**Product:** a miniature filter-regulator and lubricator set for compressed air, with gauge.

**Who and why**
Small workshops and machine builders running hand tools, valves and cylinders. They need clean, oiled air at a steady pressure, in little wall space.

**Business**
- 200,000 sets a year
- Low-priced line: cost matters a great deal

**Air**
- Inlet up to 1.0 MPa, proof 1.5 MPa
- Outlet adjustable from 0.1 to 0.7 MPa
- 400 l/min free air at 0.6 MPa, with the outlet falling no more than 0.1 MPa
- Turning the setting down must lower the outlet pressure even with no tool running

**Setting**
- By bare hand, at most 0.6 N m
- Lockable; locking shifts the pressure by less than 0.02 MPa

**Water and dirt**
- Stops grit above 50 µm
- Holds 10 ml of water
- Empties itself when the air is off, shuts by 0.1 MPa, and can be drained by hand under pressure

**Oil**
- 20 ml of VG32
- Feed visible and adjustable, working from 50 l/min

**Size and surroundings**
- Within 100 mm wide, 180 mm high and 80 mm deep, without pipe fittings
- Under 450 g
- Indoors, 5 to 50 °C, hung upright on a wall
- Water and oil levels visible from outside
- Survives a 50 N sideways push at the bottom of a bowl

**Must fit**
- Pipes: 1/4-18 NPT
- Gauge: 1/8-27 NPT, 0 to 1 MPa
- Wall: M6 screws
- Drain hose: 4 mm bore
- Either unit must also work alone on 1/4 NPT pipe. The filter-regulator alone must also mount in a 3 mm panel with the customers' standard M30 × 1.5 nut.

## Design

**Fitting three jobs into 100 mm**

The set must filter, regulate and oil. Three units in a row is the obvious layout. With two 8 mm joints, 100 mm leaves 28 mm per unit. Each must work alone, so each needs a 1/4 NPT port at both ends, and a port takes 12.2 mm of depth. That leaves 3.6 mm between the ports for a valve or a filter passage. So I put the regulator above the filter in one body and the lubricator beside it. Two bodies of 41 mm and an 8 mm spacer make 90 mm.

The bodies carry taper threads that steel fittings wedge open. Plastic would creep there, so they are die-cast. Together they hold roughly 50 cm³. Zinc would weigh some 200 g more than aluminium, nearly half the mass allowance, so I choose aluminium A380. At 200,000 a year a die pays. The outer form, wedge recesses and pockets are cast; ports, threads and seats are machined.

**Joining them on a wall**

A threaded nipple would join the units cheaply, but one unit would have to be screwed round the pipe axis. Its bowl would swing into the wall, which is only 27.5 mm behind that axis, and a taper thread doesn't stop upright on demand. Instead a die-cast bracket carries the spacer and two claws, and a clamp carries two more. They enter recesses in both bodies on 35° wedge faces. One M4 screw at 0.8 N m pulls about 0.8/(0.2 × 0.004) = 1,000 N, and the wedges turn that into roughly 1 kN on each port face. Proof pressure over the 17.1 mm seal gland pushes back with 345 N. The clamp stands 0.7 mm clear of the spacer and 0.3 mm clear of the bodies, so the screw loads the wedges.

**Holding the pressure**

A piston would need a sliding seal, whose friction makes the pressure stick, so I use a rubber diaphragm. It works between a 17.4 mm plate and a 22.6 mm chamber, so its effective diameter is about 20 mm and its area 314 mm².

- At 12 mm, the area is 113 mm². Inlet air at 1 MPa pushes the 6 mm valve shut with 28 N, which there equals 0.25 MPa of outlet pressure, so swings in the supply would show at the tool. At 20 mm it equals 0.09 MPa.
- At 30 mm, 0.7 MPa needs 495 N, and the knob would take about 0.7 N m, over the limit.

The main spring is 2.4 mm wire, 15.2 mm across, at 30.7 N/mm. Ten turns of 1 mm plus 0.1 mm of preload give 310 N, or 0.99 MPa before the valve's own load. Fully wound and at the relief stop it is 19.5 mm long against 17.4 mm solid. The wire then works near 990 MPa, so it must be high-grade wire with ground ends, pressed solid once before gauging.

The poppet closes upwards on a 6 mm seat and opens 1.2 mm, which gives about 14 mm² on its 45° cone. Opening it 0.4 mm relaxes the spring by 12 N, or 0.04 MPa. When the outlet is too high, the diaphragm lifts off the valve stem and air escapes through a 1.5 mm hole and the bonnet's slots. After 0.5 mm the plate meets an acetal slip ring. That ring also lands on a step in the body, so the step, not the bonnet's torque, sets the squeeze on the rubber rim.

The adjusting screw has a left-hand thread, so clockwise drives its captive nut down. With greased faces at a friction of 0.15, thread and collar take 1.43 mm × 310 N = 0.44 N m. The knob lifts 3 mm to clear 18 teeth on the bonnet. One turn is worth 0.1 MPa, so dropping into the nearest gap, at most 10° away, shifts the setting by about 0.003 MPa.

**Water, dirt and the drain**

Air drops through a window in the body, past eight slanted vanes that spin it. Water hits the bowl wall and runs below a baffle. Air goes inwards through a sintered bronze cup with 40 µm pores, which can be washed.

Between the baffle's rim and the drain lie 27.5 mm of bowl at 26 mm bore, or 14 ml. A float drain would have to lift a valve against line pressure. Even a 1 mm hole at 1 MPa takes 0.8 N, the buoyancy of 80 ml, so it would need levers. The brief asks for automatic draining only when the air is off. A light spring therefore holds a stem open, and air pushes it 1.3 mm down onto a cone. The spring's 1.5 N at the end of that stroke, over the 6.8 mm bore, is 0.04 MPa. Some air leaks past while it closes, so I expect nearer 0.05 MPa.

**Oil from 50 l/min upwards**

Oil must climb 93 mm from the tube's end to the needle sleeve, which takes 0.8 kPa, plus 0.3 kPa to lift the check ball. A fixed restriction that gives just 1.1 kPa at 50 l/min gives 64 times that at 400 l/min, or 70 kPa. That eats most of the permitted fall. A rubber flap is better: a slit of about 4.8 mm² round its tongue gives some 2.6 kPa at 50 l/min, and the tongue bends out of the way as flow grows. A brass needle meters the drops inside a clear dome. Its stops, three turns apart, both lie in the brass sleeve, so its thrust doesn't reach the plastic.

The air must be off before the fill plug is opened, but someone will forget. Past a plain thread too little air escapes, and the plug could fly out. So it is drilled up its middle and across under its head. After three turns the two 1.2 mm mouths, 2.3 mm² together, are clear of the O-ring, while almost five turns still hold. The hole that feeds air to the bowl narrows to 0.6 mm, or 0.28 mm². At 1.5 mm it would keep about 0.76 MPa in the bowl against the open vent; at 0.6 mm about 0.05 MPa stays. The price is that the bowl lags by about two seconds when the line empties at once, and pushes some extra oil up; to be tested.

**Clear bowls under pressure**

Levels must be visible, so bowls and dome are moulded polycarbonate. At proof, the 2.7 mm bowl wall carries 1.5 × 27.2/(2 × 2.7) = 7.6 MPa. The M35 × 1.5 thread holds 1,320 N over four turns, under 3 MPa in shear. Each bowl's rim lands on the body and sets its O-ring's squeeze at 20%.

Solvents attack polycarbonate, and a bare bowl that bursts would throw its pieces about. So each bowl sits in a cup of 0.5 mm steel, which adds cost and about 23 g. The cup's rim is rolled in over the bowl's flange, so nobody can leave the guard off; a damaged bowl is replaced with it. Eight slots, 4 mm wide, keep the level in view from any side. Eight notches in the rim straddle the bowl's ribs, so a hand on the guard turns the bowl.

**Making and assembling**

Bonnet, knobs, panel nut, deflector, baffle, slip ring and relief seat are injection moulded. The screw, its nut, the valve stem and the fill plug are cold headed and the plug then drilled, the other small brass and aluminium parts turned from bar, the plate stamped, the bowl guards deep drawn and pierced, the rubber parts compression moulded and the springs coiled. Gauge, O-rings, washers, clip, wire ring, ball, tube and clamp screw are bought.

1. Valve, spring, deflector, element and baffle go into the regulator body from below, then the bowl, already rolled into its guard, with its drain.
2. Diaphragm and slip ring go in from above, then the loaded bonnet at 6 N m, the panel nut and the knob.
3. The lubricator takes flap, holder, ball, seat and tube, then plug, dome and the bowl in its guard.
4. Both bodies come in along the wedges. The clamp closes them and the gauge goes on last.

**Check against the brief**

- Size: met. 90 mm wide, 72.5 mm deep, and 159.3 mm high with the knob lifted and the drain down.
- Mass: met by calculation, about 400 g, of which the two bowl guards are 45 g; to be weighed.
- Proof pressure: the bowl walls and threads bear it by the stresses above, against a yield near 60 MPa; the bodies, the bowl floors and the dome are to be tested at 1.5 MPa.
- Outlet range: met. Unwound, the spring gives 0.01 MPa; fully wound, with the valve fully open, it still gives about 0.85 MPa.
- Flow and pressure fall: to be tested.
- Venting when turned down: met only from about one turn down. The load that shuts the valve, up to 29 N or 0.09 MPa, must first come off the spring. Smaller corrections vent nothing with no tool running; they need a pressure-balanced valve, which leaves only its spring's 4 N or so to come off, or the buyer must be asked whether one turn will do.
- Knob torque: 0.44 N m calculated; to be tested. Locking shift: met.
- Grit: 40 µm pores; to be tested.
- Water: met, 14 ml; about 0.5 ml below the drain's rim stays behind. Drain closing pressure: to be tested. Draining by hand at 1 MPa takes about 40 N, a firm push.
- Levels and drops visible: met, through the guards' slots, the clear bowls and the dome.
- Oil: met, about 25 ml usable in 46 mm of 26.3 mm bore above the tube's end; the slots show 20 ml of it. Dripping from 50 l/min: to be tested.
- Temperature: nitrile serves from about −30 to 100 °C, the plastics to 60 °C or more. How the bowls creep at 1 MPa and 50 °C isn't shown, and has to be worked out and tested.
- Side push: 50 N at 75 mm is 3.8 N m, about 170 N on claws 22 mm apart. They have 0.4 mm of play, so the unit may turn by 2°; to be tested.
- Interfaces: met. All four body ends are threaded, the wall holes are 7.6 mm, and the barb is 5 mm for the hose. The bonnet thread stands 11.1 mm above the body, enough for a 7 mm nut and a 3 mm panel.
- Cost: not costed.

One weak spot could still hurt someone, so I don't accept it untested. No bowl has yet been burst inside its guard, and the set isn't released until the 0.5 mm steel has held the pieces.

Three others stay open. The lubricator fits either way round, so the labels need a printed flow arrow, which isn't in the model yet. The clamp screw must not exceed 0.8 N m; what the claws bear beyond that is still to be calculated. And the panel nut stands in front of one wall screw, so the installer has to open the clamp and put the bracket on the wall first; I have yet to hear from the buyer whether that is acceptable.

design.py (build123d, millimetres) builds the pieces and their assembly, and ends with product, the parts list, where each made piece names the folder of its shop programs. Its other words: bodies: what moves as one, the first standing still; joins: how the copies of a body hold; joints: a tree, each at 0 in the pose drawn; after: joints that move first; holds_by: the pair that keeps a setting, or hand, or load; flexible: thin and springy; stops: copies that meet at the end of a range; couples: gears, screws, belts and cables; followers: pushed along until they touch; springs: their two ends; order: each copy with the way it comes from, and how far; show: about six seconds of the product at work; stands: false if it is held, hung or bolted down; mounted: what a wall, door or bench holds; set: formed after fitting; tube: a soft hose that may be pinched shut; bends: pressed aside as the other moves; limbs: a latch, tab or flap that bends as part of its piece; yearly: how many are made in a year; spec: the ratings, loads, sizes and flows of such a product. Part 1 of 2:

FILE: design.py
"""Miniature filter-regulator and lubricator set, 1/4 NPT, with gauge and wall bracket."""
import math

from build123d import *


# Threads: (major diameter, pitch)
PORT = (13.48, 1.411)  # 1/4-18 NPT to ASME B1.20.1, at the mouth, where its pitch diameter is 12.49
GAUGE_PORT = (10.15, 0.941)  # 1/8-27 NPT, pitch diameter 9.49
NPT_TAPER, NPT_HEIGHT, NPT_SPANS = 1 / 16, 0.7, 3  # taper on the diameter; height in pitches (standard: 0.69 to 0.8); lengths in which the taper is programmed
PANEL = (30, 1.5)  # M30 x 1.5
BOWL_THREAD = (35, 1.5)
DOME_THREAD = (16, 1)
HUB_THREAD = (14, 1)
M7, M6, M4, NEEDLE_THREAD = (7, 1), (6, 1), (4, 0.7), (4, 0.5)

# Both bodies; heights count from the port axis
HEIGHT, PORT_Z = 155, 93
BODY_D, HALF, SPACER = 39, 20.5, 8  # HALF: from a body's axis to its port face
CENTRES = 2 * HALF + SPACER
BLOCK_Y, BLOCK_Z, BLOCK_EDGE = 12, 10, 1  # half sizes of the port block, and its chamfer
DRAFT = 2
PORT_DEPTH, PORT_THREAD_L = 12.2, 10  # full thread over L1 + L3
RECESS_X, RECESS_Z, LIP = 15.2, 7.5, 1.5
RECESS_DEPTH, WEDGE = 2.5, 35
CORD, GLAND = 1.5, 2.4  # O-ring cord, and a radial gland's width on the diameter
FACE_GROOVE = 1.2  # depth of a face seal's gland
BOWL_DRILL, BOWL_TAPPED, BOWL_BORE = 33.5, 8.75, 11
RUNOUT_D = 6.2  # clears the end of a rolled M6 thread
SMALL_HOLE = 1.5  # sensing, air and oil drillings

# Regulator body
REG_TOP, REG_BOTTOM = 23, -23
REG_CEILING = REG_BOTTOM + BOWL_BORE
NOTCH_W, NOTCH_H, NOTCH_Y = 6, 2.3, 17.5
GAUGE_BOSS_D, GAUGE_FACE = 15.5, 20.5
GAUGE_DEPTH, GAUGE_THREAD_L, GAUGE_HOLE = 11, 8.4, 2
HUB_DRILL, HUB_TAPPED = 13, 5.5
SEAT_D, SEAT_Z, SEAT_EDGE, OUTLET_D, GUIDE_D, GUIDE_Z = 6, -4.5, 0.5, 5.5, 3.2, 3.5
CHAMBER_D, FLOOR, LEDGE, STEP_H = 22.6, 9, 11.8, 1.5  # the diaphragm lies on the ledge, the slip ring on the step round it
BONNET_DRILL, BONNET_TAPPED = 28.5, 8.7
SENSE_X = 9.1
REG_POCKETS = [(4.8, 5, (0, 11.8))]  # cored: diameter, top, place
REG_POCKETS += [(d, 4, (side * x, y)) for side in (-1, 1) for d, x, y in ((4.4, 6.2, 10.3), (3.8, 8.1, -9.5))]
WINDOW_X, WINDOW_SIZE = -11, (4.6, 12.6)  # from the inlet down to the bowl

# Lubricator body
LUB_BOTTOM, SKIRT_TOP, BOSS_TOP, BOSS_D, DOME_X = -21.5, -8.5, 16, 23, 5.5
LUB_CEILING = LUB_BOTTOM + BOWL_BORE
LOBE_X, LOBE_R = -3.2, 4.7
BACK_LOBE_X = 1
DOME_DRILL, DOME_TAPPED, DOME_FLOOR, DRIP_HOLE = 15, 6.5, 8, 2.5
LUB_POCKETS = [(5, 6, (-6.6, -9.8)), (4.6, 5, (3, 8))]  # cored: diameter, top, place
FLAP_D, THROAT_D, MIST_D = 9.5, 6.5, 7.8  # the flap swings into the mist chamber
FEED_HOLE, FEED_X, FEED_STEP = 0.6, 9.6, -6.6  # lets air into the bowl more slowly than the loosened fill plug lets it out
CHECK_AT, OIL_AT, PLUG_AT = (2.8, -7), (3.4, -6), (-6.9, 10.1)
CHECK_D, CHECK_H, CAGE_D, CAGE_H, BALL_D = 5, 4, 4, 15, 3
PLUG_D, PLUG_HEAD, PLUG_L, PLUG_SLOT, PLUG_CORD = 10, 2.2, 10, 1.2, 1
PLUG_WELL, PLUG_SEAT, PLUG_GLAND, PLUG_GLAND_H, PLUG_RUNOUT, PLUG_TAPPED = 10.4, 7.2, 8.4, 0.8, 2.3, 11.5
PLUG_VENT, PLUG_MOUTH, PLUG_MOUTH_Z = 2, 1.2, -1.6

# Bracket and clamp
CLAW_W, CLAW_TIP, CLAW_Z, CLAW_BACK = 9, 9.9, 7.1, BLOCK_Y + 0.3
WALL_Y, PLATE_T, SADDLE_Y = 27.5, 4.5, 16.5
RIM_W, RIM_H = 1.2, 1
PLATE_W, PLATE_TOP, PLATE_CORNER, PLATE_WAIST, PLATE_KNEE = 12.8, 35.5, 2.2, 23, 20
WALL_HOLE, WALL_PITCH, WALL_Z = 7.6, 12.6, 29  # for M6 screws
SADDLE_POCKET = (4.2, 9.4, 7)
NOSE_Y, PASSAGE_D, FACE_RING, FACE_GLAND = 13, 7, 14.5, (13.3, 17.1)  # the gland grips its ring by the outside
CLAMP_Z, CLAMP_KNEE, CLAMP_FRONT, CLAMP_FACE, SCREW_SEAT, SCREW_WELL = 9.3, 14.5, 19.3, (11.2, 12), 15.6, 8.2
CLAMP_DRAW = 0.7  # room between clamp and spacer, so that the screw always bears on the wedges
SCREW_L, SCREW_TAPPED, SCREW_DRILLED = 8, 6.5, 7.6  # M4, tightened to 0.8 N m

# Regulator works
MEMBRANE, SQUEEZE, DIAPHRAGM_D, RIM_BEAD_D, RIM_BEAD_H = 1, 0.2, 26.9, 24.7, 1.8
SLIP_D, SLIP_BORE, SLIP_T, SLIP_LIP, RELIEF_LIFT = 28.3, 16, 2.5, 0.6, 0.5
GATE_ROOM, GATE_TRACK = 0.7, (23.2, 26.4)  # room for a gate's vestige; the slip ring's groove under the bonnet's gate
DISC_D, DISC_T, DISC_HOLE = 17.4, 1.21, 7.2
RELIEF_D, RELIEF_T, RELIEF_SHANK, RELIEF_HEAD, RELIEF_HEAD_H, RELIEF_CONE = 13, 1.6, 7, 9.6, 1.2, 2.6
STROKE = LEDGE - RELIEF_T - FLOOR
MAIN_SPRING = dict(wire=2.4, outer=15.2, active_coils=5.25, free_length=30.1, fitted_length=30, ends="ground")  # 31 N/mm, for 0.9 MPa
VALVE_SPRING = dict(wire=0.55, outer=5.5, active_coils=5, free_length=12, fitted_length=9)
DRAIN_SPRING = dict(wire=0.4, outer=6.4, active_coils=5, free_length=13.6, fitted_length=7.8)  # the drain shuts at 0.05 MPa
NUT_AF, NUT_T, NUT_SPIGOT, NUT_SPIGOT_H, TURNS = 15.6, 3, 10, 4.5, 10
COLLAR_D, COLLAR_T, JOURNAL_D, SQUARE, SQUARE_H = 13, 1.5, 8, 5.9, 7.6
THRUST_WASHER, STOP_WASHER = (15, 8.4, 1.6), (9, 5.3, 1)  # ISO 7092 M8 and M5
WASHER_T = THRUST_WASHER[2]
DOG_D, RIVET_D, RIVET_H, SCREW_RUNOUT = 4.8, 7, 1, 1.5
DOG_Z = -(NUT_T + NUT_SPIGOT_H + TURNS * M6[1])
RIVET_Z = DOG_Z - STOP_WASHER[2]
BLANK_TIP = RIVET_Z - RIVET_H * (RIVET_D / DOG_D) ** 2
STEM_D, STEM_TAIL, POPPET_D, STEM_FLANGE, POPPET_H = 3, 10.5, 7.6, 1, 2.6

# Heights in the assembly
DIAPHRAGM_Z = PORT_Z + LEDGE
DISC_Z = DIAPHRAGM_Z + MEMBRANE - SQUEEZE
SLIP_Z = DIAPHRAGM_Z + STEP_H
BONNET_Z = SLIP_Z + SLIP_T
SPRING_Z = DISC_Z + DISC_T
NUT_Z = SPRING_Z + MAIN_SPRING["fitted_length"]
SCREW_Z = NUT_Z + NUT_T
STEM_Z = PORT_Z + SEAT_Z - 2.7
STEM_APEX = DIAPHRAGM_Z - RELIEF_T + RELIEF_CONE / 2 - STEM_Z
KNOB_Z = 127.5

# Bonnet, knob and panel nut
BONNET_NOSE, BONNET_THREAD_H, NECK_D, GUIDE_AF, ROOF_T = 0.8, 18.3, 21.8, 16, 2.5
BONNET_BORE, BONNET_RIB, NECK_AF, NECK_FLAT_H = 23.8, 1.6, 20, 8  # tightened by its flats to 6 N m
ROOF_Z = SCREW_Z + COLLAR_T + WASHER_T - BONNET_Z
BONNET_H = ROOF_Z + ROOF_T
SQUARE_Z = COLLAR_T + WASHER_T + ROOF_T - 0.3
TEETH, TOOTH_W, TOOTH_H, TOOTH_POINT, LIFT = 18, 1.2, 2.7, 0.7, 3
BEAD_D, STOP_W, KNOB_BORE, KNOB_BEAD, KNOB_BEAD_Z = 22.9, 14, 23.3, 22.2, 1.8
FINGER_W, FINGER_L, FINGER_SLOT, FINGER_ROOT, FINGER_Y = 4, 12.8, 1.2, 33.2, 9.2
KNOB_D, KNOB_H, SKIRT_H, CROWN_D, CROWN_H = 26.8, HEIGHT - KNOB_Z, 6, 20, 2
RIBS_D, RIB_R, RIB_PAIRS, RIB_SPLAY = 27.8, 0.65, 12, 10  # the panel nut, 28.4 over its crests, passes the ribs
PANEL_AF, PANEL_H, PANEL_FLANGE, PANEL_FLANGE_H = 34.4, 7, 37, 1.5

# Filter
HUB_D, HUB_H, HUB_BORE, HUB_SHOULDER, HUB_NECK, HUB_MOUTH = 17.4, 9.5, 13.6, 7.2, 4, 10.4
VANES, VANE_D, VANE_H, VANE_END, VANE_W, POST_D, POST_DROP = 8, 26.6, 3, 2.8, 1.8, 10, 13
HUB_Z = PORT_Z + REG_CEILING - HUB_H
POST_TOP = STEM_Z - VALVE_SPRING["fitted_length"] - HUB_Z
ELEMENT_D, ELEMENT_H, BAFFLE_D, BAFFLE_NECK, BAFFLE_H = 19, 16, 24.5, 9, 5.5
ELEMENT_WALL, ELEMENT_HOLE, STALK_H, STALK_THREAD = 2.5, 7.4, ELEMENT_H + 1.5, 15

# Bowls and drain
BOWL_D, BOWL_FOOT_D, BOWL_L, BOWL_R, BOWL_WALL = 32.6, 31, 52.5, 8, 2.5
BOWL_MOUTH, BOWL_THREAD_H, BOWL_SPIGOT, BOWL_RING = 27.6, 6.5, 30, 29.5
BOWL_FLANGE, BOWL_GAP, BOWL_FLANGE_H, BOWL_RIBS, BOWL_RIB_L = 37, 0.9, 2.2, 8, 5  # the guard's rim lies in the gap
GUARD_D, GUARD_T, GUARD_MOUTH, GUARD_HOLE, GUARD_R, GUARD_ROOM, GUARD_NOTCH = 37.3, 0.5, 35.5, 15, 4, 0.5, 2.4
GUARD_SLOT, GUARD_SLOT_Z = 4, (-47.5, -8.3)  # shows 20 ml of oil above the pickup tube's end
BOWL_NECK, BOWL_NECK_AF, BOWL_NECK_H, BOWL_BOSS, BOWL_BOSS_H = 14.4, 13.4, 5.5, 15.5, 3.5
DRAIN_D, DRAIN_HEAD, DRAIN_HEAD_H, DRAIN_NOSE, DRAIN_TIP, RING_WIRE = 10, 13, 1.5, 3.5, 8.6, 0.8
DRAIN_Z = PORT_Z + REG_BOTTOM - BOWL_L - BOWL_NECK_H - DRAIN_NOSE
DRAIN_H = DRAIN_NOSE + BOWL_NECK_H + BOWL_BOSS_H + DRAIN_HEAD_H
DRAIN_GUIDE, DRAIN_BORE, DRAIN_MOUTH, DRAIN_FLOOR, DRAIN_SEAT, DRAIN_STROKE = 5.1, 6.8, 8.6, 2, 9.8, 1.3
HOUSING_CORD, HOUSING_GLAND, HOUSING_GLAND_H = 1, 11.5, 1.4  # O-ring 10 x 1 in the bowl's floor, squeezed by a quarter
LEAD_ANGLE, LEAD_H, LEAD_R = 20, 0.9, 0.2  # the gland's lead-in opens wider than the free ring
CLIP_GROOVE, CLIP_T, CLIP_SLOT = 4, 0.7, 0.75  # DIN 6799 size 4
BARB_D, BARB_ROOT, BARB_PITCH, BARBS, BARB_BORE = 5, 4.4, 2.2, 3, 2.5  # for hose of 4 mm bore
PIN_STOP, PIN_COLLAR, PIN_GROOVE, PIN_GROOVE_W, PIN_HEAD, PIN_PORT, PIN_PORT_Z = 5.4, 6.3, 4.6, 1.6, 7.2, 2, 15.5
PIN_STOP_Z = DRAIN_Z + DRAIN_FLOOR + DRAIN_STROKE
PIN_COLLAR_Z = DRAIN_Z + DRAIN_FLOOR + DRAIN_SPRING["fitted_length"]
PIN_GROOVE_Z = PIN_COLLAR_Z + 0.8

# Sight dome and oil feed; heights count from the top of the boss
DOME_Z = PORT_Z + BOSS_TOP
DOME_D, DOME_BORE, DOME_SHOULDER, DOME_NECK, DOME_NECK_Z, DOME_H = 15.5, 11.6, 9.5, 10.2, 12.5, 19.3
DOME_FLANGE, DOME_FLANGE_H, FIN_R, FIN_H, FIN_T = 20.6, 1.5, 9, 15.5, 1.3
DOME_THREAD_H, DOME_GLAND, DOME_LIP = 5, 19.5, 18.3
DRIP_D, DRIP_TOP, DRIP_WALL = 9.8, 8, 1.5
DRIP_RING, DRIP_CORD, DRIP_FOOT_D, DRIP_LUGS, DRIP_LUG_W, DRIP_TIGHT = 6, 2, 11.7, 4, 3, 0.08
DRIP_SEAT = DOME_FLOOR - BOSS_TOP + 0.8 * DRIP_CORD
DRIP_FOOT = DRIP_SEAT - 0.6 * DRIP_CORD
SLEEVE_AF, SLEEVE_D, HEX_Z, HEX_TOP, SLEEVE_TOP, WAIST_D, NOZZLE_D, NOZZLE_Z = 6.35, 7, 11.8, 15.4, 16.3, 5.5, 3, 5.5
SLEEVE_DRILL, SLEEVE_FLOOR, SLEEVE_TAPPED, JET_D, JET_Z, SLEEVE_PORT_Z = 3.5, 13.2, 3.7, 1.2, 8.7, 9.5
SLEEVE_RIM, SLEEVE_WELL, SLEEVE_MOUTH, SLEEVE_LIP, SLEEVE_BLANK_TOP = 6.1, 4.7, 3.7, 15.6, 16.5
NEEDLE_D, NEEDLE_COLLAR, NEEDLE_KNURL, NEEDLE_TOP, NEEDLE_TURNS = 3.5, 4.5, 3.2, 27, 3
NEEDLE_POINT, NEEDLE_CONE, NEEDLE_THREAD_Z, NEEDLE_RELIEF = 7.7, 6, 10.2, (3.3, 0.9)
NEEDLE_SHOULDER = SLEEVE_FLOOR + 0.3  # lands before the cone is forced far into the jet
NEEDLE_STEP = SLEEVE_LIP - NEEDLE_TURNS * NEEDLE_THREAD[1]
CAP_D, CAP_Z, CAP_H, CAP_CHAMFER, CAP_RIBS = 12.5, 19.8, 10.2, 1.4, 40
TIGHT = 0.04  # interference of press fits
FLAP_RIM, FLAP_T, TONGUE_D, TONGUE_ROOT, FLAP_HINGE, FLAP_OPEN = 1.5, 0.8, 5.9, 3.6, 2.6, 55  # oil drips from 30 l/min
HOLDER_FLANGE, HOLDER_FLANGE_T = 10.6, 0.7
HOLDER_L = HALF - PORT_DEPTH - (FLAP_RIM - SQUEEZE)
SEAT_FLANGE, SEAT_BARB, SEAT_BARB_L, SEAT_BORE, SEAT_CONE = 6, 3.1, 6, 1.6, 3.2
BALL_Z = PORT_Z + LUB_CEILING + CHECK_H - SEAT_CONE / 2 + BALL_D / math.sqrt(2)
TUBE_D, TUBE_BORE, TUBE_END = 4, 2.5, (6, 3, -56)

# Labels and gauge
LABEL_T, LABEL_H, LABEL_ARC, LABEL_END, LABEL_CORNER = 0.2, 10.5, 160, -30, 1
GAUGE_D, GAUGE_NECK, GAUGE_FRONT, GAUGE_WINDOW, DIAL_Z, DIAL_T, SWEEP = 41, 6.5, 24.5, 33, 19.5, 0.5, 270
GAUGE_ENGAGED, GAUGE_GAP = 6.9, 2  # wrench-tight on its taper, with two turns of thread still outside
DIAL_SCREW_AT, STOP_PIN_AT, STOP_PIN_D = (3.5, -12), (-7.2, -8.9), 1.5

UP = (Align.CENTER, Align.CENTER, Align.MIN)
CUT = Mode.SUBTRACT
OUTLET, INLET, FRONT = Plane.YZ, Plane.YZ.rotated((0, 0, 180)), Plane.XZ


def tan(degrees):
    return math.tan(math.radians(degrees))


def spin(*corners, on=Plane.XY, mode=Mode.ADD):
    """Revolves an outline of (diameter, height) or (diameter, height, corner radius) about the plane's normal."""
    with BuildSketch(Plane(on.origin, x_dir=on.x_dir, z_dir=-on.y_dir)) as outline:
        Polygon(*[(c[0] / 2, c[1]) for c in corners], align=None)
        for d, z, radius in (c for c in corners if len(c) == 3):
            fillet(outline.vertices().sort_by_distance((d / 2, z, 0))[0], radius)
    revolve(outline.sketch, Axis(on.origin, on.z_dir), mode=mode)


def rod(d, z0, z1, at=(0, 0), on=Plane.XY, taper=0, mode=Mode.ADD):
    """A round of diameter d at height z0 that runs to z1, narrowing by the taper."""
    with BuildSketch(on.offset(z0)) as circle:
        with Locations(at):
            Circle(d / 2)
    extrude(circle.sketch, z1 - z0, taper=taper, mode=mode)


def bore(*sizes, **place):
    rod(*sizes, **place, mode=CUT)


def groove(root, z, width):
    spin((root, z), (3 * root, z), (3 * root, z + width), (root, z + width), mode=CUT)


def block_section(chamfer_size):
    """The port block seen along the ports, drafted from the parting plane."""
    edge = BLOCK_Z - BLOCK_Y * tan(DRAFT)
    quarter = [(BLOCK_Y, edge - chamfer_size), (BLOCK_Y - chamfer_size, edge + chamfer_size * tan(DRAFT))]
    half = [*quarter, (0, BLOCK_Z), *[(-y, z) for y, z in quarter[::-1]]]
    with BuildSketch(Plane.YZ) as section:
        Polygon(*half, *[(-y, -z) for y, z in half], align=None)
    return section.sketch


def wedge_recesses():
    """Four recesses, whose outer walls are the wedge faces of the joint."""
    lip, floor = HALF - LIP, BLOCK_Y - RECESS_DEPTH
    with BuildSketch(Plane.XY.offset(-RECESS_Z)) as plan:
        Polygon((RECESS_X + 0.2, floor), (lip - RECESS_DEPTH * tan(WEDGE), floor), (lip + tan(WEDGE), BLOCK_Y + 1), (RECESS_X - 0.1, BLOCK_Y + 1), align=None)
        mirror(about=Plane.YZ)
        mirror(about=Plane.XZ)
    extrude(plan.sketch, 2 * RECESS_Z, dir=(0, 0, 1), mode=CUT)


def npt_major(size, depth):
    return size[0] - depth * NPT_TAPER


def npt_minor(size, depth):
    return npt_major(size, depth) - 2 * NPT_HEIGHT * size[1]


def npt_port(size, face, length, depth, on):
    hole = npt_minor(size, length)
    spin((0, face), (size[0], face), (npt_major(size, length), face - length), (hole, face - length), (hole, face - depth), (0, face - depth), on=on, mode=CUT)


def ports_and_bowl_seat(bottom):
    for end in (INLET, OUTLET):
        npt_port(PORT, HALF, PORT_THREAD_L, PORT_DEPTH, end)
    bore(BOWL_THREAD[0], bottom, bottom + BOWL_TAPPED)
    bore(BOWL_DRILL, bottom, bottom + BOWL_BORE)


def regulator_form(stock=0):
    """The casting before its bores; stock lies on the faces that are milled."""
    with BuildPart() as body:
        rod(BODY_D, REG_BOTTOM - stock, REG_TOP + stock)
        extrude(block_section(BLOCK_EDGE), HALF + stock, both=True)
        rod(GAUGE_BOSS_D + 2 * 5 * tan(DRAFT), GAUGE_FACE - 5, GAUGE_FACE, on=FRONT, taper=DRAFT)
        wedge_recesses()
        for side in (FRONT, FRONT.rotated((0, 0, 180))):  # notches for a panel's locating tab
            with BuildSketch(side.offset(NOTCH_Y)):
                with Locations((0, REG_TOP)):
                    RectangleRounded(NOTCH_W, 2 * NOTCH_H, 0.8)
            extrude(amount=3, taper=-5, mode=CUT)
        with BuildSketch(Plane.XY.offset(REG_CEILING - 1)):  # inlet window
            with Locations((WINDOW_X, 0)):
                RectangleRounded(*WINDOW_SIZE, 1.5)
        extrude(amount=10.5, taper=DRAFT, mode=CUT)
        for d, top, at in REG_POCKETS:
            bore(d, REG_CEILING - 1, top, at=at, taper=1.5)
    return body.part


def make_regulator_body():
    with BuildPart() as body:
        add(regulator_form())
        ports_and_bowl_seat(REG_BOTTOM)
        bore(HUB_THREAD[0], REG_CEILING, REG_CEILING + HUB_TAPPED)
        bore(HUB_DRILL, REG_CEILING, SEAT_Z)
        bore(SEAT_D + 2 * SEAT_EDGE, SEAT_Z, SEAT_Z + SEAT_EDGE, taper=45)  # valve seat
        bore(SEAT_D, SEAT_Z, GUIDE_Z)
        bore(GUIDE_D, GUIDE_Z, FLOOR)
        bore(OUTLET_D, 0, HALF, on=OUTLET)
        bore(PANEL[0], REG_TOP - BONNET_TAPPED, REG_TOP)
        bore(BONNET_DRILL, LEDGE + STEP_H, REG_TOP)
        bore(DIAPHRAGM_D, LEDGE, REG_TOP)
        bore(CHAMBER_D, FLOOR, LEDGE)
        bore(SMALL_HOLE, 0, FLOOR, at=(SENSE_X, 0))
        npt_port(GAUGE_PORT, GAUGE_FACE, GAUGE_THREAD_L, GAUGE_DEPTH, FRONT)
        bore(GAUGE_HOLE, 0, GAUGE_FACE, on=FRONT)
    return body.part


def lubricator_form(stock=0):
    """The casting before its bores; stock lies on the faces that are milled."""
    with BuildPart() as body:
        with BuildSketch(Plane.XY.offset(SKIRT_TOP - 2)) as lobes:
            Circle(BODY_D / 2)
            Polygon((-BODY_D, -BODY_D), (LOBE_X - 1, -BODY_D), (LOBE_X + 0.4, 0), (BACK_LOBE_X + 0.6, 0), (BACK_LOBE_X - 1.4, BODY_D), (-BODY_D, BODY_D), align=None, mode=Mode.INTERSECT)
            fillet([v for v in lobes.vertices() if abs(v.Y) > BLOCK_Y], LOBE_R)
        extrude(amount=2 * BLOCK_Z + 2)
        for side in (1, -1):  # its top is drafted like the block's
            split(bisect_by=Plane((0, 0, BLOCK_Z), z_dir=(0, side * tan(DRAFT), 1)), keep=Keep.BOTTOM)
        spin((0, LUB_BOTTOM - stock), (BODY_D, LUB_BOTTOM - stock), (BODY_D, SKIRT_TOP - 0.5), (2 * BLOCK_Y - 2, SKIRT_TOP + 0.5), (0, SKIRT_TOP + 0.5))
        extrude(block_section(BLOCK_EDGE), HALF + stock, both=True)
        rod(BOSS_D, 0, BOSS_TOP + stock, at=(DOME_X, 0))
        wedge_recesses()
        for d, top, at in LUB_POCKETS:
            bore(d, LUB_CEILING - 1, top, at=at, taper=1.5)
    return body.part


def make_lubricator_body():
    with BuildPart() as body:
        add(lubricator_form())
        ports_and_bowl_seat(LUB_BOTTOM)
        bore(FLAP_D, 0, HALF, on=INLET)
        bore(MIST_D, 0, HALF, on=OUTLET)
        dome = (DOME_X, 0)
        bore(DOME_GLAND, BOSS_TOP - FACE_GROOVE, BOSS_TOP, at=dome)
        bore(DOME_THREAD[0], BOSS_TOP - DOME_TAPPED, BOSS_TOP, at=dome)
        bore(DOME_DRILL, DOME_FLOOR, BOSS_TOP, at=dome)
        bore(DRIP_HOLE, 0, BOSS_TOP, at=dome)
        bore(CHECK_D, LUB_CEILING, LUB_CEILING + CHECK_H + 0.6, at=CHECK_AT)
        bore(CAGE_D, LUB_CEILING, LUB_CEILING + CAGE_H, at=CHECK_AT)
        bore(SMALL_HOLE, LUB_CEILING + CAGE_H, DOME_FLOOR, at=OIL_AT)
        bore(SMALL_HOLE, LUB_CEILING, FEED_STEP, at=(-FEED_X, 0))
        bore(FEED_HOLE, LUB_CEILING, 0, at=(-FEED_X, 0))  # pressurises the bowl
        bore(PLUG_WELL, PLUG_SEAT, BOSS_TOP, at=PLUG_AT)
        bore(PLUG_GLAND, PLUG_SEAT - PLUG_GLAND_H, PLUG_SEAT, at=PLUG_AT)
        bore(RUNOUT_D, PLUG_SEAT - PLUG_RUNOUT, PLUG_SEAT, at=PLUG_AT)
        bore(M6[0], PLUG_SEAT - PLUG_TAPPED, PLUG_SEAT, at=PLUG_AT)
        bore(M6[0] - M6[1], LUB_CEILING, PLUG_SEAT, at=PLUG_AT)  # oil filler
    return body.part


def claws(side):
    """Two wedge claws, behind the bodies (1) or in front of them (-1)."""
    inner = lambda y: SPACER / 2 + LIP + (BLOCK_Y - y) * tan(WEDGE)
    with BuildSketch(Plane.XY.offset(-CLAW_Z)) as plan:
        Polygon(*[(x, side * y) for x, y in ((inner(CLAW_TIP), CLAW_TIP), (CLAW_W - 0.3, CLAW_TIP), (CLAW_W - 0.1, CLAW_BACK), (inner(CLAW_BACK), CLAW_BACK))][::side], align=None)
        mirror(about=Plane.YZ)
    extrude(plan.sketch, 2 * CLAW_Z, dir=(0, 0, 1))


ARM_BACK = [(SADDLE_Y, -BLOCK_Z), (SADDLE_Y, BLOCK_Z - 5), (WALL_Y, PLATE_KNEE - 1), (WALL_Y, PLATE_TOP)]


def bracket_form():
    """The casting before its screw hole."""
    def outline(inset):
        waist, head = CLAW_W + 0.4 - inset, PLATE_W - inset
        half = [(waist, -2 * BLOCK_Z), (waist, PLATE_WAIST + inset * 0.4), (head, PLATE_WAIST + head - waist + inset * 0.4), (head, PLATE_TOP - PLATE_CORNER - inset * 0.4), (head - PLATE_CORNER + inset * 0.6, PLATE_TOP - inset)]
        with BuildSketch(FRONT.offset(-WALL_Y)) as face:
            Polygon(*half, *[(-x, z) for x, z in half[::-1]], align=None)
        return face.sketch

    def arm(proud):
        front = WALL_Y - PLATE_T - proud
        with BuildSketch(Plane.YZ) as side:
            Polygon(*ARM_BACK, (front, PLATE_TOP), (front, PLATE_KNEE), (front - 8, BLOCK_Z), (CLAW_BACK, BLOCK_Z - 0.15), (CLAW_BACK, 0.15 - BLOCK_Z), align=None)
        return extrude(side.sketch, PLATE_W + 1, both=True, mode=Mode.PRIVATE)

    with BuildPart() as bracket:
        extrude(outline(0), WALL_Y - CLAW_BACK, taper=1.5)
        add(arm(RIM_H), mode=Mode.INTERSECT)
        panel = extrude(outline(RIM_W), WALL_Y - CLAW_BACK, mode=Mode.PRIVATE)
        add(panel - arm(0), mode=CUT)  # leaves a stiffening rim round plate and arm
        with BuildSketch(Plane.YZ):  # the spacer
            shoulder = CLAMP_DRAW - CLAW_BACK
            half = [(CLAW_BACK, BLOCK_Z - 0.15), (shoulder, BLOCK_Z - 0.65), (shoulder, 4.1), (-NOSE_Y, 4)]
            Polygon(*half, *[(y, -z) for y, z in half[::-1]], align=None)
        extrude(amount=SPACER / 2, both=True)
        claws(1)
        with BuildSketch(FRONT.offset(-SADDLE_Y)):  # cored from behind
            RectangleRounded(*SADDLE_POCKET[:2], 1.5)
        extrude(amount=SADDLE_POCKET[2], taper=3, mode=CUT)
        for end in (INLET, OUTLET):  # passage and O-ring grooves
            bore(PASSAGE_D + 0.4, SPACER / 2, 0, on=end, taper=3)
            floor, top, (inner, outer) = SPACER / 2 - FACE_GROOVE, SPACER / 2, FACE_GLAND
            spin((inner, floor), (outer, floor), (outer + 0.2, top), (inner - 0.2, top), on=end, mode=CUT)
        for x in (-WALL_PITCH / 2, WALL_PITCH / 2):
            bore(WALL_HOLE, -WALL_Y, -WALL_Y + PLATE_T + RIM_H, at=(x, WALL_Z), on=FRONT, taper=-3)
        for z in (WALL_Z - 5.2, WALL_Z + 3.2):  # ejector pads
            bore(3.6, -WALL_Y + PLATE_T - 0.2, -WALL_Y + PLATE_T, at=(0, z), on=FRONT)
    return bracket.part


def make_bracket():
    with BuildPart() as bracket:
        add(bracket_form())
        bore(M4[0], NOSE_Y - SCREW_TAPPED, NOSE_Y, on=FRONT)
        bore(M4[0] - M4[1], NOSE_Y - SCREW_DRILLED, NOSE_Y, on=FRONT)
    return bracket.part


def make_clamp():
    with BuildPart() as clamp:
        for y, size in ((CLAW_BACK, (2 * CLAW_W, 2 * CLAMP_Z)), (CLAMP_KNEE, (2 * CLAW_W - 0.3, 2 * CLAMP_Z - 0.3)), (CLAMP_FRONT, CLAMP_FACE)):
            with BuildSketch(FRONT.offset(y)):
                Rectangle(*size)
        loft(ruled=True)
        claws(-1)
        with BuildSketch(FRONT.offset(CLAW_BACK)):  # room for the spacer's nose
            RectangleRounded(SPACER + 1.2, 9.4, 0.8)
        extrude(amount=NOSE_Y + CLAMP_DRAW - CLAW_BACK, taper=8, mode=CUT)
        bore(SCREW_WELL, SCREW_SEAT, CLAMP_FRONT, on=FRONT, taper=-4)
        bore(4.5, CLAW_BACK, SCREW_SEAT, on=FRONT)
    return clamp.part


def locking_teeth(count, first, inner, outer, root, tip):
    """Radial bars that stand on the height root and end in a ridge, so that they find the gaps of their mates."""
    eaves, half = tip - math.copysign(TOOTH_POINT, tip - root), TOOTH_W / 2
    foot = half + abs(eaves - root) * tan(1)
    with BuildSketch(Plane.YZ.offset(inner)) as section:
        Polygon((-foot, root), (foot, root), (half, eaves), (0, tip), (-half, eaves), align=None)
    tooth = extrude(section.sketch, outer - inner, dir=(1, 0, 0), mode=Mode.PRIVATE)
    add([Rot(0, 0, first + k * 360 / count) * tooth for k in range(count)])


def bonnet_room():
    with BuildPart() as room:
        spin((0, 0), (BONNET_BORE, 0), (BONNET_BORE - 0.6, BONNET_THREAD_H - 4), (GUIDE_AF - 1, BONNET_THREAD_H - 0.5), (0, BONNET_THREAD_H - 0.5))
        with BuildSketch():  # ribs that back the slip ring where it stops the diaphragm plate
            with PolarLocations((BONNET_BORE + GUIDE_AF) / 4, 6, 30):
                Rectangle(5, BONNET_RIB)
        extrude(amount=BONNET_THREAD_H, taper=-0.6, mode=CUT)
        with BuildSketch(Plane.XY.offset(ROOF_Z)):  # keeps the nut from turning
            RegularPolygon(GUIDE_AF / 2, 6, major_radius=False)
        extrude(amount=-ROOF_Z, taper=-0.6)
        with BuildSketch(Plane.XY.offset(FINGER_ROOT)):  # thins the two fingers
            Rectangle(FINGER_W + 2 * FINGER_SLOT, 2 * FINGER_Y)
        extrude(amount=-FINGER_ROOT, taper=-0.6)
        rod(JOURNAL_D + 0.3, ROOF_Z, BONNET_H)
    return room.part


def make_bonnet():
    locked = KNOB_Z - BONNET_Z + KNOB_BEAD_Z  # where the knob's bead ends
    lifted, sunk = locked + LIFT, NECK_D - 0.4
    crest = lifted + (BEAD_D - KNOB_BEAD) / 2
    with BuildPart() as bonnet:
        spin((0, 0), (SLIP_D, 0), (PANEL[0], BONNET_NOSE), (PANEL[0], BONNET_THREAD_H), (NECK_D, BONNET_THREAD_H),
             (NECK_D - 0.2, BONNET_H), (0, BONNET_H))
        with BuildPart(mode=Mode.PRIVATE) as detents:  # on the two fingers
            spin((0, locked), (sunk, locked), (BEAD_D, locked + 1.2), (sunk, locked + 1.9), (0, locked + 1.9))
            Box(FINGER_W, PANEL[0], BONNET_H, align=UP, mode=Mode.INTERSECT)
        with BuildPart(mode=Mode.PRIVATE) as stops:  # on the stiff wall between the fingers; the knob's skirt is sprung over them once
            spin((0, lifted - 0.4), (sunk, lifted - 0.4), (BEAD_D, crest), (BEAD_D, crest + 0.4), (sunk, crest + 2.6), (0, crest + 2.6))
            Box(PANEL[0], STOP_W, BONNET_H, align=UP, mode=Mode.INTERSECT)
        add([detents.part, stops.part])
        add(bonnet_room(), mode=CUT)
        with BuildSketch(FRONT):  # slots that free the fingers and vent the bonnet
            with Locations((0, FINGER_ROOT)):
                Rectangle(FINGER_W + 2 * FINGER_SLOT, FINGER_L + FINGER_SLOT, align=(Align.CENTER, Align.MAX))
                Rectangle(FINGER_W, FINGER_L, align=(Align.CENTER, Align.MAX), mode=CUT)
        extrude(amount=BEAD_D, both=True, mode=CUT)
        locking_teeth(TEETH, 180 / TEETH, GUIDE_AF / 2, NECK_AF / 2 - 0.1, BONNET_H, BONNET_H + TOOTH_H)
        with BuildSketch(Plane.XY.offset(BONNET_H)):  # spanner flats
            with PolarLocations(NECK_AF, 2, 30):
                Rectangle(NECK_AF, NECK_AF)
        extrude(amount=-NECK_FLAT_H, mode=CUT)
    return bonnet.part


def make_knob():
    rim, seat = KNOB_H - CROWN_H, BONNET_Z + BONNET_H - KNOB_Z
    with BuildPart() as knob:
        spin((0, 0), (KNOB_D - 0.6, 0), (KNOB_D - 0.4, SKIRT_H), (KNOB_D, SKIRT_H), (KNOB_D - 0.6, rim, 0.6), (CROWN_D, rim), (CROWN_D / 2, KNOB_H, 24), (0, KNOB_H))
        for z, middle, radius in ((SKIRT_H, RIBS_D / 2 - RIB_R, RIB_R), (rim - 0.7, RIBS_D / 2 - RIB_R - 0.2, RIB_R - 0.2)):
            with BuildSketch(Plane.XY.offset(z)):
                with Locations((middle, 0)):
                    Circle(radius)
        rib = loft(mode=Mode.PRIVATE)
        for first in (0, RIB_SPLAY):
            with PolarLocations(0, RIB_PAIRS, first):
                add(rib)
        ramp = (KNOB_BORE - KNOB_BEAD) / 2  # the bead slopes both ways, so that it strips off the core
        spin((0, 0), (KNOB_BORE, 0), (KNOB_BEAD, 2 * ramp), (KNOB_BEAD, KNOB_BEAD_Z), (KNOB_BORE, KNOB_BEAD_Z + ramp), (KNOB_BORE - 0.15, 8.5), (KNOB_BEAD - 0.05, 15),
             (KNOB_BEAD - 0.3, rim - 2, 1), (CROWN_D - 1, rim - 2), (CROWN_D / 2, KNOB_H - 2.2), (0, KNOB_H - 2.2), mode=CUT)
        rod(12.2, KNOB_H - 1.5, seat, taper=1)  # socket boss
        locking_teeth(TEETH // 3, 0, GUIDE_AF / 2 + 0.2, KNOB_BORE / 2, rim - 1, seat + 0.2)
        with BuildSketch(Plane.XY.offset(seat)):
            Rectangle(SQUARE + 0.35, SQUARE + 0.35)
        extrude(amount=SQUARE_H + 0.2, taper=0.6, mode=CUT)
    return knob.part


def make_panel_nut():
    with BuildPart() as nut:
        with BuildSketch():
            RegularPolygon(PANEL_AF / 2 + 0.1, 8, major_radius=False, rotation=22.5)
            fillet(vertices(), 3)
        extrude(amount=PANEL_H, taper=1)
        chamfer(nut.edges().group_by(Axis.Z)[-1], 0.4)
        spin((0, 0), (PANEL_FLANGE + 0.3, 0), (PANEL_FLANGE + 0.2, PANEL_FLANGE_H - 0.4), (PANEL_AF - 1, PANEL_FLANGE_H + 0.3), (0, PANEL_FLANGE_H + 0.3))
        bore(PANEL[0], 0, PANEL_H)
    return nut.part


ROLLED_M6 = M6[0] - 0.65 * M6[1]  # the blank under a rolled thread


def make_adjusting_screw(staked=True):  # left-hand thread
    top = SQUARE_Z + SQUARE_H
    with BuildPart() as screw:
        spin((0, DOG_Z), (M6[0], DOG_Z), (M6[0], -SCREW_RUNOUT), (ROLLED_M6, -SCREW_RUNOUT), (ROLLED_M6, 0),
             (COLLAR_D, 0, 0.3), (COLLAR_D, COLLAR_T, 0.3), (JOURNAL_D, COLLAR_T), (JOURNAL_D, top), (0, top))
        with BuildSketch(Plane.XY.offset(SQUARE_Z)):
            Circle(JOURNAL_D)
            Rectangle(SQUARE, SQUARE, mode=CUT)
        extrude(amount=SQUARE_H, mode=CUT)
        rod(DOG_D, RIVET_Z if staked else BLANK_TIP, DOG_Z)
        if staked:
            rod(RIVET_D, RIVET_Z - RIVET_H, RIVET_Z)
    return screw.part


def make_adjusting_nut():  # left-hand thread
    with BuildPart() as nut:
        with BuildSketch():
            RegularPolygon(NUT_AF / 2, 6, major_radius=False)
        extrude(amount=NUT_T)
        rod(NUT_SPIGOT, -NUT_SPIGOT_H, 0)
        bore(M6[0], -NUT_SPIGOT_H, NUT_T)
        bore(RUNOUT_D, NUT_T - SCREW_RUNOUT, NUT_T)
    return nut.part


def make_spring(wire, outer, fitted_length, **_):
    with BuildPart() as spring:
        rod(outer, 0, fitted_length)
        bore(outer - 2 * wire, 0, fitted_length)
    return spring.part


def make_ring(outer, inner, height):
    with BuildPart() as ring:
        rod(outer, 0, height)
        bore(inner, 0, height)
    return ring.part


def make_slip_ring():
    """Lands on the body's step, which sets the bead's squeeze; its lip hooks the bead and its flange stops the diaphragm plate."""
    stop = SPRING_Z + RELIEF_LIFT - SLIP_Z
    with BuildPart() as ring:
        spin((SLIP_D - 0.1, 0), (SLIP_D, SLIP_T), (SLIP_BORE, SLIP_T), (SLIP_BORE, stop), (CHAMBER_D, stop, 0.5), (CHAMBER_D + 0.1, -SLIP_LIP, 0.3),
             (RIM_BEAD_D - 0.5, -SLIP_LIP), (RIM_BEAD_D - 0.45, 0))
        floor, (inner, outer) = SLIP_T - GATE_ROOM, GATE_TRACK
        spin((inner, SLIP_T), (inner + 0.1, floor, 0.3), (outer - 0.1, floor, 0.3), (outer, SLIP_T), mode=CUT)  # clears the bonnet's gate at any angle
    return ring.part


def make_diaphragm_plate():
    return make_ring(DISC_D, DISC_HOLE, DISC_T)


def make_diaphragm():
    inner, outer = DISC_D + 0.2, CHAMBER_D
    middle = (inner + outer) / 2
    with BuildPart() as diaphragm:
        spin((RELIEF_SHANK, 0), (inner + 0.6, 0), (middle, 0.8, 0.6), (outer - 0.6, 0), (DIAPHRAGM_D, 0, 0.3), (DIAPHRAGM_D, RIM_BEAD_H, 0.5), (RIM_BEAD_D, RIM_BEAD_H, 0.5),
             (RIM_BEAD_D, MEMBRANE), (outer, MEMBRANE), (middle, 0.9 + MEMBRANE, 1.2), (inner, MEMBRANE), (RELIEF_SHANK, MEMBRANE))
    return diaphragm.part


def make_relief_seat(staked=True):
    grip = MEMBRANE - SQUEEZE + DISC_T
    well, head = 4, RELIEF_HEAD_H
    with BuildPart() as seat:
        rod(RELIEF_D, -RELIEF_T, 0)
        if staked:
            rod(RELIEF_SHANK, 0, grip)
            rod(RELIEF_HEAD, grip, grip + head)
        else:
            rod(RELIEF_SHANK, 0, grip + head * (RELIEF_HEAD**2 - well**2) / (RELIEF_SHANK**2 - well**2))
        bore(well, 1, 8)
        bore(SMALL_HOLE, -RELIEF_T, 1)
        bore(RELIEF_CONE, -RELIEF_T, -RELIEF_T + 0.8, taper=45)
    return seat.part


STEM_OUTLINE = [(0, -STEM_TAIL), (STEM_D - 0.6, -STEM_TAIL), (STEM_D, 0.3 - STEM_TAIL), (STEM_D, 0), (POPPET_D, 0), (POPPET_D, STEM_FLANGE), (STEM_D, STEM_FLANGE),
                (STEM_D, STEM_APEX - STEM_D / 2), (0.8, STEM_APEX - 0.4), (0, STEM_APEX - 0.4)]


def make_valve_stem():
    with BuildPart() as stem:
        spin(*STEM_OUTLINE)
    return stem.part


def make_poppet():
    top = STEM_FLANGE + POPPET_H
    with BuildPart() as poppet:
        spin((STEM_D, STEM_FLANGE), (POPPET_D, STEM_FLANGE), (POPPET_D, top - 1.1), (POPPET_D - 2.2, top), (STEM_D, top))
    return poppet.part


def make_deflector():
    top, shoulder = HUB_H + HUB_NECK, HUB_SHOULDER
    with BuildPart() as deflector:
        with BuildSketch(Plane.YZ):
            Polygon((-VANE_END, 0), (VANE_W - VANE_END, 0), (VANE_END, VANE_H), (VANE_END - VANE_W, VANE_H), align=None)
        vane = extrude(amount=VANE_D / 2, mode=Mode.PRIVATE) - Cylinder(HUB_BORE / 2, 10, mode=Mode.PRIVATE)
        with PolarLocations(0, VANES):
            add(vane)
        rod(VANE_D, 0, VANE_H, mode=Mode.INTERSECT)
        split(bisect_by=Plane.YZ.offset(VANE_D / 2 - GATE_ROOM), keep=Keep.BOTTOM)  # a flat on the gated vane keeps the vestige off the bowl
        spin((HUB_BORE, 0), (HUB_D, 0), (HUB_D, VANE_H), (HUB_D - 0.3, HUB_H), (HUB_THREAD[0], HUB_H), (HUB_THREAD[0], top), (HUB_MOUTH, top), (HUB_MOUTH - 0.2, shoulder), (HUB_BORE - 0.3, shoulder))
        with BuildSketch(Plane.XY.offset(shoulder)):  # ribs that carry the post and centre the element
            with PolarLocations(5.45, 3):
                Rectangle(2.9, 1.6)
        extrude(amount=-shoulder - 1.2, taper=0.7)
        rod(POST_D, POST_TOP + 0.8, -POST_DROP, taper=0.6)
        bore(HUB_MOUTH - 0.3, POST_TOP + 0.8, shoulder, taper=-1)
        bore(VALVE_SPRING["outer"] + 0.4, POST_TOP, top)
        bore(GUIDE_D + 0.1, POST_TOP - 3, POST_TOP)
        bore(M7[0], -POST_DROP, POST_TOP - 3)
    return deflector.part


def make_element():
    with BuildPart() as element:
        rod(ELEMENT_D, 0, ELEMENT_H)
        bore(ELEMENT_D - 2 * ELEMENT_WALL, ELEMENT_WALL, ELEMENT_H)
        bore(ELEMENT_HOLE, 0, ELEMENT_WALL)
    return element.part


def make_baffle():
    with BuildPart() as baffle:
        spin((0, STALK_H), (M7[0], STALK_H), (M7[0], STALK_H - STALK_THREAD), (M7[0] + 0.1, 0), (BAFFLE_NECK, 0), (BAFFLE_NECK + 0.1, -2),
             (BAFFLE_D - 0.2, -3.2), (BAFFLE_D, -BAFFLE_H), (BAFFLE_D - 2.8, -BAFFLE_H), (BAFFLE_D - 3, -4.5), (5.6, -3.4), (5.2, -1.5), (3.2, -1.5), (2.6, STALK_H - 1.6), (0, STALK_H - 1.6))
    return baffle.part


def make_bowl(drained):
    """Its O-ring is stretched on the spigot, which lands on the body's ceiling and so sets the squeeze."""
    floor, foot, land, collar = -BOWL_L + BOWL_WALL, -BOWL_L - BOWL_NECK_H, BOWL_BORE - FACE_GROOVE, BOWL_DRILL - 0.3
    with BuildPart() as bowl:
        spin((0, BOWL_BORE), (BOWL_SPIGOT, BOWL_BORE), (BOWL_SPIGOT, land), (collar, land), (collar, BOWL_THREAD_H + 0.6), (BOWL_THREAD[0], BOWL_THREAD_H), (BOWL_THREAD[0], -BOWL_GAP),
             (BOWL_FLANGE, -BOWL_GAP), (BOWL_FLANGE - 0.1, -BOWL_FLANGE_H), (BOWL_D, -BOWL_FLANGE_H, 0.6), (BOWL_FOOT_D, -BOWL_L, BOWL_R), (0, -BOWL_L))
        with BuildSketch(Plane.XY.offset(-BOWL_FLANGE_H)):
            with PolarLocations(BOWL_D / 2 + 1, BOWL_RIBS):  # they reach through the guard's notches
                RectangleRounded(4.2, 2, 0.3)
        extrude(amount=BOWL_FLANGE_H - BOWL_RIB_L, taper=1.2)
        with BuildSketch(Plane.XY.offset(-BOWL_L)):
            RegularPolygon(BOWL_NECK_AF / 2, 6, major_radius=False)
            Circle(BOWL_NECK / 2, mode=Mode.INTERSECT)
        extrude(amount=-BOWL_NECK_H, taper=1)
        spin((0, BOWL_BORE), (BOWL_MOUTH, BOWL_BORE), (BOWL_FOOT_D - 2 * BOWL_WALL - 0.6, floor, BOWL_R - BOWL_WALL - 0.5), (0, floor), mode=CUT)
        boss = BOWL_BOSS_H - BOWL_L
        rod(BOWL_BOSS, floor, boss, taper=10)
        bore(DRAIN_D + 0.15, foot if drained else foot + 1.8, boss, taper=-0.6)
        if drained:
            mouth, throat = HOUSING_GLAND + 2 * LEAD_H * tan(LEAD_ANGLE), boss - LEAD_H
            spin((0, throat - HOUSING_GLAND_H), (HOUSING_GLAND, throat - HOUSING_GLAND_H), (HOUSING_GLAND, throat, LEAD_R), (mouth, boss, LEAD_R),
                 (DRAIN_HEAD, boss), (0, boss + 1), mode=CUT)  # O-ring gland with a rounded lead-in
    return bowl.part


def make_bowl_guard(rolled=True):
    """Its rim is rolled in over the bowl's flange; its notches straddle the bowl's ribs and so turn the bowl."""
    outer, foot, top = GUARD_D + 2 * GUARD_T, -BOWL_L - GUARD_ROOM - GUARD_T, GUARD_T + 0.1 - BOWL_GAP
    straight = top + GUARD_T * (GUARD_D**2 - GUARD_MOUTH**2) / (outer**2 - GUARD_D**2)
    with BuildPart() as guard:
        rim = [(GUARD_D, top - GUARD_T), (GUARD_MOUTH, top - GUARD_T), (GUARD_MOUTH, top), (outer, top)]
        blank = [(GUARD_D, straight), (outer, straight)]
        spin((GUARD_HOLE, foot), (GUARD_HOLE, foot + GUARD_T), (GUARD_D, foot + GUARD_T, GUARD_R), *(rim if rolled else blank), (outer, foot, GUARD_R + GUARD_T))
        with BuildSketch(Plane.XY.offset(-BOWL_RIB_L - 0.3)):  # notches
            with PolarLocations(GUARD_D / 2, BOWL_RIBS):
                Rectangle(4, GUARD_NOTCH)
        extrude(amount=BOWL_RIB_L + 2, mode=CUT)
        low, high = GUARD_SLOT_Z
        with BuildSketch(FRONT.offset(GUARD_D / 2 - 2)):  # sight slots
            with Locations((0, (low + high) / 2)):
                RectangleRounded(GUARD_SLOT, high - low, 1.5)
        slot = extrude(amount=4, mode=Mode.PRIVATE)
        add([Rot(0, 0, (k + 0.5) * 360 / BOWL_RIBS) * slot for k in range(BOWL_RIBS)], mode=CUT)
    return guard.part


RING_Z = DRAIN_NOSE - RING_WIRE / 2
HOUSING_OUTLINE = [(DRAIN_TIP, 0), (DRAIN_D, DRAIN_NOSE - 1.7), (DRAIN_D, DRAIN_H - DRAIN_HEAD_H), (DRAIN_HEAD, DRAIN_H - DRAIN_HEAD_H), (DRAIN_HEAD, DRAIN_H)]
SEAT_OUTLINE = [(DRAIN_MOUTH, DRAIN_H), (DRAIN_MOUTH, DRAIN_SEAT + (DRAIN_MOUTH - DRAIN_BORE) / 2), (DRAIN_BORE, DRAIN_SEAT)]


def make_drain_housing():
    with BuildPart() as housing:
        spin((DRAIN_GUIDE, 0), *HOUSING_OUTLINE, *SEAT_OUTLINE, (DRAIN_BORE, DRAIN_FLOOR), (DRAIN_GUIDE, DRAIN_FLOOR))
        with Locations((0, 0, RING_Z)):
            Torus(DRAIN_D / 2 + 0.1, 0.5, mode=CUT)  # groove for DIN 7993 A10
    return housing.part


BARB_OUTLINE = [corner for k in range(BARBS) for corner in ((BARB_ROOT, k * BARB_PITCH), (BARB_D, (k + 1) * BARB_PITCH - 0.8), (BARB_D, (k + 1) * BARB_PITCH - 0.55))]
BARB_OUTLINE += [(BARB_ROOT, BARBS * BARB_PITCH), (BARB_D, BARBS * BARB_PITCH + 0.5)]
PIN_OUTLINE = [(BARB_D, PIN_STOP_Z), (PIN_STOP, PIN_STOP_Z), (PIN_STOP, PIN_COLLAR_Z), (PIN_COLLAR, PIN_COLLAR_Z)]


def make_drain_stem():
    top, lip = DRAIN_Z + DRAIN_H, PIN_GROOVE_Z + PIN_GROOVE_W
    with BuildPart() as stem:
        spin((0, 0), *BARB_OUTLINE, *PIN_OUTLINE, (PIN_COLLAR, PIN_GROOVE_Z), (PIN_GROOVE, PIN_GROOVE_Z), (PIN_GROOVE, lip), (PIN_HEAD, lip), (PIN_HEAD, top), (0, top))
        groove(CLIP_GROOVE, DRAIN_Z - CLIP_SLOT, CLIP_SLOT)
        bore(BARB_BORE, 0, PIN_PORT_Z + 1.5)
        bore(PIN_PORT, -BARB_D, BARB_D, at=(0, PIN_PORT_Z), on=FRONT)
    return stem.part

def make_dome():
    socket, socket_top, gland = SLEEVE_AF + 0.1, HEX_TOP + 0.3, NEEDLE_D + GLAND
    with BuildPart() as dome:
        with BuildSketch(Plane.XZ) as fin:
            Polygon((4, DOME_FLANGE_H), (FIN_R + 0.2, DOME_FLANGE_H), (FIN_R - 0.2, FIN_H), (4, FIN_H), align=None)
            fillet(fin.vertices().group_by(Axis.Y)[-1].sort_by(Axis.X)[-1], 3.2)
        blade = extrude(amount=FIN_T, both=True, mode=Mode.PRIVATE)
        with BuildSketch():
            Rectangle(4 * FIN_R, FIN_T + 0.25)
        blade &= extrude(amount=FIN_H, taper=0.8, mode=Mode.PRIVATE)
        with PolarLocations(0, 4):
            add(blade)
        spin((0, -DOME_THREAD_H), (DOME_THREAD[0], -DOME_THREAD_H), (DOME_THREAD[0], 0), (DOME_FLANGE, 0), (DOME_FLANGE - 0.2, DOME_FLANGE_H), (DOME_D + 0.2, DOME_FLANGE_H),
             (DOME_D - 0.2, DOME_SHOULDER, 2), (DOME_NECK, DOME_NECK_Z, 1), (DOME_NECK - 0.3, DOME_H), (0, DOME_H))
        spin((0, -DOME_THREAD_H), (DOME_BORE + 0.3, -DOME_THREAD_H), (DOME_BORE - 0.1, DOME_SHOULDER - 0.7), (SLEEVE_AF, HEX_Z - 0.3), (socket - 0.03, socket_top),
             (gland, SLEEVE_TOP + 0.4), (gland, DOME_LIP), (NEEDLE_D + 0.3, DOME_LIP), (NEEDLE_D + 0.25, DOME_H), (0, DOME_H), mode=CUT)  # a cone leads the O-ring into its gland
        with BuildSketch(Plane.XY.offset(socket_top)):  # the sleeve slips in and cannot turn
            RegularPolygon(socket / 2, 6, major_radius=False)
            fillet(vertices(), 0.8)
        extrude(amount=DOME_SHOULDER - socket_top, taper=-0.6, mode=CUT)
    return dome.part


def make_drip_tube():
    """Its top is pressed on the sleeve's nozzle; the dome's end bears on its lugs and squeezes the O-ring in its foot."""
    gland, seat, roof, hole = DRIP_RING + 2 * DRIP_CORD - 0.15, DRIP_SEAT, DRIP_TOP - DRIP_WALL, NOZZLE_D - DRIP_TIGHT
    with BuildPart() as tube:
        with BuildSketch(Plane.XY.offset(DRIP_FOOT)):  # the lugs centre it in the well, and oil rises between them
            with PolarLocations(DRIP_FOOT_D / 2, DRIP_LUGS):
                Rectangle(4, DRIP_LUG_W)
        extrude(amount=-DOME_THREAD_H - DRIP_FOOT, taper=1)
        rod(DOME_DRILL - 0.4, DRIP_FOOT, 0, taper=1, mode=Mode.INTERSECT)
        split(bisect_by=Plane.YZ.offset(DOME_DRILL / 2 - GATE_ROOM), keep=Keep.BOTTOM)  # a flat on the gated lug keeps the vestige off the well
        spin((0, DRIP_FOOT), (DRIP_FOOT_D, DRIP_FOOT), (DRIP_FOOT_D - 0.1, seat + 0.3), (DRIP_D, seat + 1.2), (DRIP_D - 0.4, DRIP_TOP, 0.8), (0, DRIP_TOP))
        spin((0, DRIP_FOOT), (gland, DRIP_FOOT), (gland, seat), (DRIP_RING + 0.4, seat), (DRIP_RING, roof, 0.5), (hole, roof), (hole, DRIP_TOP), (0, DRIP_TOP), mode=CUT)
    return tube.part


SLEEVE_OUTLINE = [(NOZZLE_D - 1.2, NOZZLE_Z), (NOZZLE_D, NOZZLE_Z + 1), (NOZZLE_D, DRIP_TOP), (WAIST_D, DRIP_TOP), (WAIST_D, HEX_Z), (SLEEVE_D, HEX_Z), (SLEEVE_D, HEX_TOP), (SLEEVE_RIM, HEX_TOP)]
